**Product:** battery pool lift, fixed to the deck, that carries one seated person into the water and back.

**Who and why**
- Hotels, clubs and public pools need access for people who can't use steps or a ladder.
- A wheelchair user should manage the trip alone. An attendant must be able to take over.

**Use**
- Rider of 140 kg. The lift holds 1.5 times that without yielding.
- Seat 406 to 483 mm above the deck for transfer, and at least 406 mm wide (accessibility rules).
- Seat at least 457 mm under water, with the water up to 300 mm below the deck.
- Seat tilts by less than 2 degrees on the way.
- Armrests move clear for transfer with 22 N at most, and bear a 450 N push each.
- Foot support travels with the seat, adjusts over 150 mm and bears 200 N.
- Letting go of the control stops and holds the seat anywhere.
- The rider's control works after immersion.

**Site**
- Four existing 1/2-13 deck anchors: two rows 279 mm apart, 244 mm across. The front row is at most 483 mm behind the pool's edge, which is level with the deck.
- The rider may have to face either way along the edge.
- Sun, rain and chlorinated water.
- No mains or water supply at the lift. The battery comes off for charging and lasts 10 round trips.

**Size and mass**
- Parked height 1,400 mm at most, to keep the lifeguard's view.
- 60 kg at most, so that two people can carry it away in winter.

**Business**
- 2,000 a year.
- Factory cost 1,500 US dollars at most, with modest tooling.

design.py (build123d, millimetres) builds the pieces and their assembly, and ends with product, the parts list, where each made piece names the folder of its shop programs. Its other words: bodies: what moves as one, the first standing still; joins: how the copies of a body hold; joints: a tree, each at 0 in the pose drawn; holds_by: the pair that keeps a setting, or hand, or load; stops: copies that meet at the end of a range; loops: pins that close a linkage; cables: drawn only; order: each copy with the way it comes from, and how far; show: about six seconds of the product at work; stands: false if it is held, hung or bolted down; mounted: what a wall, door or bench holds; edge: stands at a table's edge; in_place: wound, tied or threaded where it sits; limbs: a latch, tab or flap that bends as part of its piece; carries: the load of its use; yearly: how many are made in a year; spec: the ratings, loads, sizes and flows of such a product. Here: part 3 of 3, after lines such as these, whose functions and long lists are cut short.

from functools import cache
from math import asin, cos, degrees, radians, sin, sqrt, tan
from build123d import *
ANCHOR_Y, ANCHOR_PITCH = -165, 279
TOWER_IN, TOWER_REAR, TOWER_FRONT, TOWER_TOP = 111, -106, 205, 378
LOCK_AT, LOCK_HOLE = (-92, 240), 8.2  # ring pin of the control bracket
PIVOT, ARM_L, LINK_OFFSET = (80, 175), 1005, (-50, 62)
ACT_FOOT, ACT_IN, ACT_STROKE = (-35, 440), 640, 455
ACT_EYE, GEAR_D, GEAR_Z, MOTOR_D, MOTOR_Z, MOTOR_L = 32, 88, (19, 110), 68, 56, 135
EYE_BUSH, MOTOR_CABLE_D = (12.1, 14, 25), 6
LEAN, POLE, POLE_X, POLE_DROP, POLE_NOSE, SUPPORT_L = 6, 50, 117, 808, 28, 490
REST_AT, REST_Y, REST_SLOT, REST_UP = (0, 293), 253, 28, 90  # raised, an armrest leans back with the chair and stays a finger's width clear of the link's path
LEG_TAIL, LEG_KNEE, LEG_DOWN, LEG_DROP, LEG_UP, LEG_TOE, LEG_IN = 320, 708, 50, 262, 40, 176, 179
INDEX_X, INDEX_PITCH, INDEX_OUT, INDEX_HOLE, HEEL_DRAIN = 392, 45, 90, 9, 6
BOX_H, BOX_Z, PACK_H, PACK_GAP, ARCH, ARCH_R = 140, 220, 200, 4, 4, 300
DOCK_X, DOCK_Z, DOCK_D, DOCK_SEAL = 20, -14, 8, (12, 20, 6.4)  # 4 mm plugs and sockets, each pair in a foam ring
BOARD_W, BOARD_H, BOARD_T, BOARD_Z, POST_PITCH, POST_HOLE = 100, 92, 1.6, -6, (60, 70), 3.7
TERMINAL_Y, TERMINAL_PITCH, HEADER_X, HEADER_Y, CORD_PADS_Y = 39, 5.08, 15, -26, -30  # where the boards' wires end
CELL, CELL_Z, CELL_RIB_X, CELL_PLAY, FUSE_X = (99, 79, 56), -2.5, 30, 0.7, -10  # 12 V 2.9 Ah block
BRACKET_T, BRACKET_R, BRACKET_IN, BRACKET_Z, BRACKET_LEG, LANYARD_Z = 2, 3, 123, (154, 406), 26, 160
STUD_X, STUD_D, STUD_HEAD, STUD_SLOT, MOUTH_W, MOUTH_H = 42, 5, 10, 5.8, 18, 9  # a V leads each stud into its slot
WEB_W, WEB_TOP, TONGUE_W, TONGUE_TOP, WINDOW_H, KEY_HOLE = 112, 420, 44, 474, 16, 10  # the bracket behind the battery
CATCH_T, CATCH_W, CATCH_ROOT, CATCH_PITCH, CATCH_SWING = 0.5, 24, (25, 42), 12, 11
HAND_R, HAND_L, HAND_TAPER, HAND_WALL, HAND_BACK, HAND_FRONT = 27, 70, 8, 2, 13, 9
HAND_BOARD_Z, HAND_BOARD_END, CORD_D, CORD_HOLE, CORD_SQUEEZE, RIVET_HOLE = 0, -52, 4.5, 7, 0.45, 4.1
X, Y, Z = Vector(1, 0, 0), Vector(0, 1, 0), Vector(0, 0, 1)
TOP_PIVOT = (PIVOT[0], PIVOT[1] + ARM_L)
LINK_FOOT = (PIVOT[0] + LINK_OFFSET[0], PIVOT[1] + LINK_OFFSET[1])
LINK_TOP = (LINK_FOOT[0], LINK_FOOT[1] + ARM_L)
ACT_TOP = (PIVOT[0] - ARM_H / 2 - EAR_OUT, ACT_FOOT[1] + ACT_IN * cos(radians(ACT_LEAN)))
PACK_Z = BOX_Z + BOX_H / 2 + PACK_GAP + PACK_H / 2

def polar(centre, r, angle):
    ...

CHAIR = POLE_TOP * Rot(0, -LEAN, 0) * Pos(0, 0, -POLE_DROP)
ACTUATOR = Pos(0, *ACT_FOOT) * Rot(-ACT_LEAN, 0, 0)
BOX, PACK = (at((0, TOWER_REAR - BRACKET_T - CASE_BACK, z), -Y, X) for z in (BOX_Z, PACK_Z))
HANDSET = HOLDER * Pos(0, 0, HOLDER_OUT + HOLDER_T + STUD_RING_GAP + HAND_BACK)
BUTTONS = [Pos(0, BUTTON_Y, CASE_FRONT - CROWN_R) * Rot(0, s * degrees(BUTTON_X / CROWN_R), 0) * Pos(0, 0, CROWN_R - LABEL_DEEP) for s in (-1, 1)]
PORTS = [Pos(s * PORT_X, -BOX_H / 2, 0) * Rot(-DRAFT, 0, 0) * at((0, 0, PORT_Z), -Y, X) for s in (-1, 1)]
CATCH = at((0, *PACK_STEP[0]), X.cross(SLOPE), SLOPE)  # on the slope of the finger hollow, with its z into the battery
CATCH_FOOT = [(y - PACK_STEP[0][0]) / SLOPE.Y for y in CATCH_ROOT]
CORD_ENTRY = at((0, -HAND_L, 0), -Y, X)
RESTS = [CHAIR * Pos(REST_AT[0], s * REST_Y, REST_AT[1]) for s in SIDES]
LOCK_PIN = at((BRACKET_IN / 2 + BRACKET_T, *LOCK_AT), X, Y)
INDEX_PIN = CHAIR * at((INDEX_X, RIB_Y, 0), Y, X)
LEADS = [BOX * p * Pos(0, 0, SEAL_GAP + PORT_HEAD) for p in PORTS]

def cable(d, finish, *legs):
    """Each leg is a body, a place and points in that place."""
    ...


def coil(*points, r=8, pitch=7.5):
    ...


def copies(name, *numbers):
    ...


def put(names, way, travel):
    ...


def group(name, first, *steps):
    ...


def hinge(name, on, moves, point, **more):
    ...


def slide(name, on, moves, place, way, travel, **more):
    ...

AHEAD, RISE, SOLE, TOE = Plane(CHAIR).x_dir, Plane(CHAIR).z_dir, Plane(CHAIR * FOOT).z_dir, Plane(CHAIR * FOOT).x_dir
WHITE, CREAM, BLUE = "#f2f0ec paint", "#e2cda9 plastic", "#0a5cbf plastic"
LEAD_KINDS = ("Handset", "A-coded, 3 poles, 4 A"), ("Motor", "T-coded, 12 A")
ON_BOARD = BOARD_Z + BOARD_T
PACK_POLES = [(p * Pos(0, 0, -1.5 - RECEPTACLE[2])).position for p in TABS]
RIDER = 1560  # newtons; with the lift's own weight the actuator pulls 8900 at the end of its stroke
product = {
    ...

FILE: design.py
    "joints": [
        hinge("arm", "base", "arm", PIVOT),
        hinge("pole", "arm", "chair", TOP_PIVOT),
        hinge("link", "base", "link", LINK_FOOT),
        hinge("actuator", "base", "actuator", ACT_FOOT),
        slide("lower", "actuator", "rod", ACTUATOR, Plane(ACTUATOR).z_dir, ACT_STROKE, holds_by=["Actuator rod-1", "Actuator housing-1"]),
        *({"name": name, "type": "hinge", "on": "chair", "moves": name, "at": list(p.position), "axis": [0, -1, 0], "range": [0, REST_UP], "holds_by": "hand"}
          for name, p in zip(("near armrest", "far armrest"), RESTS)),
        slide("index pin", "chair", "index pin", INDEX_PIN, Y, INDEX_OUT, loose=True),  # its sprung ball holds it in, until a pull of 25 N
        slide("leg rest", "chair", "leg rest", CHAIR * Pos(SUPPORT_L, 0, 0), -AHEAD, LEG_IN, after={"index pin": INDEX_OUT}, holds_by=["Index pin-1", "Leg rest-1"]),
        slide("battery", "base", "battery", PACK, Z, TONGUE_TOP - PACK_Z + PACK_H / 2, lifts_off=True, comes_out=True, after={"catch": CATCH_SWING}, holds_by=["Battery catch-1", "Control bracket-1"]),
        slide("handset", "chair", "handset", HANDSET, RISE, HAND_R + HAND_L + 25, comes_out=True, holds_by=["Stud ring-1", "Holder-1"]),
    ],

    "limbs": [{"name": "catch", "of": "Battery catch-1", "box": [[CATCH_FOOT[1] - 1, -CATCH_W, -PACK_H], [PACK_H, CATCH_W, 1]],
               "at": list((PACK * CATCH * Pos(CATCH_FOOT[1] - 1, 0, -CATCH_T / 2)).position), "axis": [1, 0, 0], "range": [0, CATCH_SWING]}],
    "loops": [{"between": ["link", "chair"], "at": [0, *LINK_TOP], "axis": [1, 0, 0]}, {"between": ["rod", "arm"], "at": [0, *ACT_TOP], "axis": [1, 0, 0]}],
    "stops": [
        *({"joint": name, "at": end, "between": [f"Armrest-{k}", "Seat-1"]} for k, name in ((1, "near armrest"), (2, "far armrest")) for end in (0, REST_UP)),
        *({"joint": "lower", "at": end, "between": ["Actuator rod-1", "Actuator housing-1"]} for end in (0, ACT_STROKE)),
        {"joint": "leg rest", "at": 0, "between": ["Slider-1", "Pan screw-1"]},
        {"joint": "leg rest", "at": LEG_IN, "between": ["Leg rest-1", "Guide-1"]},
        {"joint": "index pin", "at": 0, "between": ["Index pin-1", "Seat-1"]},
        {"joint": "battery", "at": 0, "between": ["Stud-1", "Control bracket-1"]},
        {"joint": "handset", "at": 0, "between": ["Handset stud-1", "Holder-1"]},
    ],
    "cables": [
        # Battery: both blocks in series, through the fuse to the sockets
        cable(2.5, "black plastic", ("battery", PACK, [PACK_POLES[0], (51, -65, -8), (32, -70, -10), (DOCK_X, -72, DOCK_Z), (DOCK_X, -81, DOCK_Z)])),
        cable(2.5, "black plastic", ("battery", PACK, [PACK_POLES[1], (52, -11, -5), (52, 11, -5), PACK_POLES[2]])),
        cable(2.5, "red plastic", ("battery", PACK, [PACK_POLES[3], (52, 58, -4), (50, 20, -12), (45, -68, -16), (12, -60, -12), (0, -20, -10), (FUSE_X, -28, CELL_Z - 2)])),
        cable(2.5, "red plastic", ("battery", PACK, [(FUSE_X, -51, CELL_Z - 2), (-15, -63, -10), (-DOCK_X, -73, DOCK_Z), (-DOCK_X, -81, DOCK_Z)])),
        # Control box: plugs, emergency buttons and sockets to the board; the up button's break contact feeds the down button
        *(cable(2.5, colour, ("base", BOX, [(s * DOCK_X, 57, DOCK_Z), (s * DOCK_X, 51, DOCK_Z + 2), (s * 5, 52, 0), (s * TERMINAL_PITCH / 2, TERMINAL_Y, ON_BOARD + 3)]))
          for s, colour in ((-1, "red plastic"), (1, "black plastic"))),
        *(cable(1.2, "white plastic", ("base", BOX * BUTTONS[k], [(x, 0, -22), (x, -3, -30)]), ("base", BOX, [(HEADER_X + 2.5 * (pin - 2.5), HEADER_Y, ON_BOARD + z) for z in (20, 3)]))
          for pin, k, x in ((1, 0, 0), (2, 0, -3), (3, 1, -3), (4, 1, 3))),
        cable(1.2, "white plastic", ("base", BOX * BUTTONS[0], [(3, 0, -22), (5, 3, -30)]), ("base", BOX * BUTTONS[1], [(-2, 3, -30), (0, 0, -22)])),
        *(cable(2.5, colour, ("base", BOX, [(x, -TERMINAL_Y, ON_BOARD + 3), (x, -48, 3)]), ("base", BOX * PORTS[1], [(x, 0, -20), (x, 0, -14)]))
          for x, colour in ((-TERMINAL_PITCH / 2, "red plastic"), (TERMINAL_PITCH / 2, "black plastic"))),
        *(cable(1.2, "white plastic", ("base", BOX, [(x - HEADER_X, HEADER_Y, ON_BOARD + z) for z in (3, 20)]), ("base", BOX * PORTS[0], [(x, 0, -20), (x, 0, -14)])) for x in (-2.5, 0, 2.5)),
        # Two-core motor cable, with a loop of slack
        cable(MOTOR_CABLE_D, "#e6e2dc plastic", ("base", LEADS[1], [(0, 0, 34), (0, 0, 40)]),
              ("base", Pos(), [(0, -158, 86), (-35, -140, 66), (-85, -125, 55), (-122, -115, 78), (-142, -110, 135), (-146, -110, 300), (-160, -95, 410), (-168, -80, 462),
                               (-140, -85, 478), (-112, -95, 448), (-135, -95, 417), (-172, -75, 440)]),
              ("actuator", ACTUATOR, [(-MOTOR_L - 45, -12, MOTOR_Z - 16), (-MOTOR_L - 32, -2, MOTOR_Z - 2), (-MOTOR_L - 25, 0, MOTOR_Z)])),
        *(cable(2, "white plastic", ("base", Pos(p) * Rot(0, lean, 0), [(*polar((0, 0), 7, a), 0) for a in range(0, 361, 60)] + [(-3, -14, 0)]))  # its ties
          for p, lean in (((-168, -80, 442), 0), ((-150, -83, 477), 70))),
        # Three-core coiled cord of the handset, wired pin to pin; its slack hangs in a tie, which is undone for use
        cable(CORD_D, CREAM, ("base", LEADS[0], [(0, 0, 34), (0, 0, 40)]),
              ("base", Pos(), [(-18, -182, 78), (12, -198, 38), *coil((8, -205, 26), (42, -205, 23), (82, -200, 43), (108, -200, 92), (126, -200, 160), (142, -200, 254), (150, -200, 345)),
                               (146, -188, 358), (143, -178, 330), (146, -180, 205), *coil((156, -195, 205), (161, -195, 280), (163, -195, 352)), (168, -200, 385)]),
              ("handset", HANDSET * CORD_ENTRY, [(0, 0, 120), (0, 0, 30), (0, 0, -8)]), ("handset", HANDSET, [(0, HAND_BOARD_END, -6), (0, CORD_PADS_Y - 8, -6), (0, CORD_PADS_Y, HAND_BOARD_Z - BOARD_T)])),
        cable(2.5, "#7a6650 plastic", ("base", Pos(), [(STUD_X + 12, TOWER_REAR, BRACKET_Z[1]), (95, -130, 388), (146, -188, 354)])),
        # Lanyard of the lock pin
        cable(1.5, "stainless steel", ("base", LOCK_PIN, [(0, -23, 8.6)]), ("base", Pos(), [(72, -160, 192), (70, -212, 142), (68, -205, 119), (66, -178, 140), (BRACKET_IN / 2 + BRACKET_T, LOCK_AT[0], LANYARD_Z)])),
    ],
    "order": [
        {"put": ["Base plate-1"]},
        group("tower back", "Tower back-1", put(copies("Lug", 1, 2), Y, 80), put("Tower cap-1", Y, 90)),
        put("@tower back", Z, 40), put("Cheek-1", -X, 40), put("Cheek-2", X, 40),
        group("clevis", "Clevis plate-1", put(copies("Ear", 1, 2), -Y, 20)),
        group("arm", "Main arm-1", put(copies("Arm sleeve", 1, 2), X, 115), put(copies("Main bush", 1, 3), -X, 35), put(copies("Main bush", 2, 4), X, 35),
              put("Arm plug-1", Z, 20), put(copies("Crush sleeve", 1, 2), Y, 60), put("@clevis", -Y, 20), put("Clevis plate-2", Y, 20), put(copies("Clevis bolt", 1, 2), -Y, 130),
              put(copies("Washer M10", 1, 2), Y, 25), put(copies("Locknut M10", 1, 2), Y, 25), put("Axle-1", X, 120)),
        put("@arm", Y, 200), put("Washer M20-2", X, 10), put("Main bolt-1", X, 170), put("Washer M20-1", -X, 45), put("Locknut M20-1", -X, 45),
        {"group": "actuator", "steps": [{"put": ["Actuator housing-1", "Actuator rod-1"]}, put("Eye bush-1", X, 30)]},
        {"put": ["@actuator"], "path": [[0, 0, 4], [0, -200, 0]]},
        put("Lower actuator pin-1", -X, 80), put("Washer M10-3", X, 25), put("Locknut M10-3", X, 25), put("Upper actuator pin-1", X, 66), put("Washer M10-4", -X, 25), put("Locknut M10-4", -X, 25),
        group("seat frame", "Pole-1", put("Knee plate-1", AHEAD, 60), put("Support-1", AHEAD, 60), put("Pole pin-1", -X, 100),
              put("Pole cap-1", Z, 20), put("Head plate-1", Z, 20)),
        put("@seat frame", X, 160), put("Thrust washer-1", -X, 40), put("Locknut M16-1", -X, 40),
        group("link", "Levelling link-1", put(copies("Link bush", 1, 2), X, 20), put("Link spacer-1", -X, 25), put("Link spacer-2", X, 25)),
        put("@link", -Y, 200), put("Link washer-1", X, 10), put("Link washer-2", -X, 10), put(["Lower link bolt-1", "Upper link bolt-1"], X, 65),
        {"put": ["Locknut M10-5"], "path": [[-25, 0, 0], [0, 0, 200], [-120, 0, 0]]}, put("Locknut M10-6", -X, 150),
        group("leg rest", "Leg rest-1", put("Leg plug-1", TOE, 20), put("Footplate-1", SOLE, 50), put("Foot bolt-1", SOLE, 70), put("Washer M6-1", -SOLE, 25), put("Locknut M6-3", -SOLE, 25),
              put("Guide-1", -AHEAD, 170), put("Slider-1", -AHEAD, 40), put("Slider pin-1", RISE, 40)),
        put("@leg rest", AHEAD, 170), put("Guide pin-1", Y, 60),
        group("near strap", "Near strap-1", put("Hook tape-1", RISE, 10), put("Belt bar-1", AHEAD, 60)),
        group("far strap", "Far strap-1", put("Loop tape-1", RISE, 10), put("Belt bar-2", AHEAD, 60)),
        *(group(f"armrest {k}", f"Armrest-{k}", put(f"Grip-{k}", AHEAD, 130), put(f"Armrest plug-{k}", -AHEAD, 15)) for k in (1, 2)),
        group("seat", "Seat-1", put(copies("Belt nut", 1, 2, 3, 4), -RISE, 25), put("Rivet nut-1", -Y, 25), put("Rivet nut-2", Y, 25), put("@far strap", AHEAD, 340), put("@near strap", AHEAD, 340),
              put(copies("Belt washer", 1, 2, 3, 4), -RISE, 10), put(copies("Belt screw", 1, 2, 3, 4), -RISE, 35),
              *(put(name, way, travel) for k, out in ((1, -Y), (2, Y)) for name, way, travel in (
                  (f"@armrest {k}", RISE, 70), (f"Armrest sleeve-{k}", out, 95), (f"Armrest washer-{k}", out, 10), (f"Armrest bolt-{k}", out, 115),
                  (f"Armrest washer-{k + 2}", -out, 25), (f"Locknut M10-{k + 6}", -out, 25))),
              put("Holder-1", -Y, 20), put(copies("Holder rivet", 1, 2), -Y, 15)),
        put("@seat", AHEAD + RISE, 100), put(copies("Seat sleeve", 1, 2), Y, 115), put(copies("Seat washer", 1, 2), -Y, 10), put(copies("Seat bolt", 1, 2), -Y, 125),
        put(copies("Seat washer", 3, 4), Y, 20), put(copies("Locknut M6", 1, 2), Y, 20), put("Pan screw-1", -Y, 45), put("Pan screw-2", Y, 45),
        put(["Index pin-1", "Index pin ring-1"], Y, 100),
        group("control front", "Control front-1", {"put": ["Case seal-1"], "in_place": "poured"}, *(put(name, Plane(BOX * p).z_dir * way, 30) for k in (1, 2) for name, p, way in (
            (f"Panel seal-{k}", BUTTONS[k - 1], 1), (f"Emergency button-{k}", BUTTONS[k - 1], 1), (f"Button nut-{k}", BUTTONS[k - 1], -1),
            (f"Port seal-{k}", PORTS[k - 1], 1), (f"{LEAD_KINDS[k - 1][0]} socket-1", PORTS[k - 1], 1), (f"Port nut-{k}", PORTS[k - 1], -1)))),
        group("control box", "Control back-1", put(copies("Plug seal", 1, 2), Z, 10), put(copies("Dock plug", 1, 2), Z, 20), put(copies("Dock nut", 1, 2), -Z, 15), put(copies("Dock seal", 1, 2), Z, 20),
              put("Control board-1", -Y, 50), put(copies("Board screw", 1, 2, 3, 4), -Y, 50), put(copies("Screw seal", 1, 2, 3, 4), -Y, 10), put("@control front", -Y, 50),
              put(copies("Case screw", 1, 2, 3, 4), Y, 85), put("Control bracket-1", Y, 20), put(copies("Bracket screw", 1, 2, 3, 4), Y, 40)),
        put("@control box", -Y, 60), put(["Lock pin-1", "Lock pin ring-1"], X, 145), put(["Handset plug-1", "Motor plug-1"], Plane(LEADS[0]).z_dir, 20),
        group("battery back", "Battery back-1", *(put([f"Dock socket-{k}", f"Dock contact-{k}"], -Z, 25) for k in (1, 2)), put(copies("Dock nut", 3, 4), Z, 20),
              put(copies("Insert", 1, 2), Y, 12), put(copies("Stud", 1, 2), Y, 12), put("Battery catch-1", Y, 20), put(copies("Catch rivet", 1, 2), -Plane(PACK * CATCH).z_dir, 12)),
        group("battery", "Battery front-1", put("Battery block-1", Y, 70), put("Battery block-2", Y, 70), put(copies("Receptacle", 1, 2, 3, 4), Y, 25), put(["Battery fuse-1", *copies("Battery pad", 1, 2)], Y, 10),
              put("@battery back", Y, 50), put(copies("Case screw", 5, 6, 7, 8), Y, 85)),
        put("@battery", Z, 90),
        group("handset", "Handset back-1", put("Insert-3", Y, 12), put("Stud ring-1", Y, 12), put("Handset stud-1", Y, 12), put("Cord guard-1", -Y, 12), put("Handset board-1", -Y, 15),
              put("Keypad-1", -Y, 15), put("Handset front-1", -Y, 15)),
        put("@handset", RISE, 40),
        put(copies("Toothed washer", 1, 2, 3, 4), Z, 20), put(copies("Anchor washer", 1, 2, 3, 4), Z, 20), put(copies("Anchor bolt", 1, 2, 3, 4), Z, 50),
    ],
    "show": [{"move": {"near armrest": REST_UP}, "seconds": 0.7}, {"move": {"near armrest": 0}, "seconds": 0.7},
             {"move": {"lower": ACT_STROKE}, "seconds": 2.5, "steady": True}, {"move": {"lower": 0}, "seconds": 2.5, "steady": True}],
    "carries": [{"on": ["Seat-1"], "newtons": RIDER}],
    "stands": False,
    "mounted": ["Base plate-1", *copies("Anchor bolt", 1, 2, 3, 4)],
    "edge": [0, 1, ANCHOR_Y + ANCHOR_PITCH + 483],  # the pool wall, at the greatest setback
    "spec": {"volts": 24, "watts": 180, "size": [None, None, 1266], "grams": 63000,
             "work": [{"drive": "lower", "by": "motor", "out": "arm", "travel": 105, "newtons": RIDER * ARM_L, "rated": 10000}],
             "loads": [{"on": "Footplate-1", "newtons": 250}, {"on": "Grip-1", "newtons": RIDER / 3}]},
}
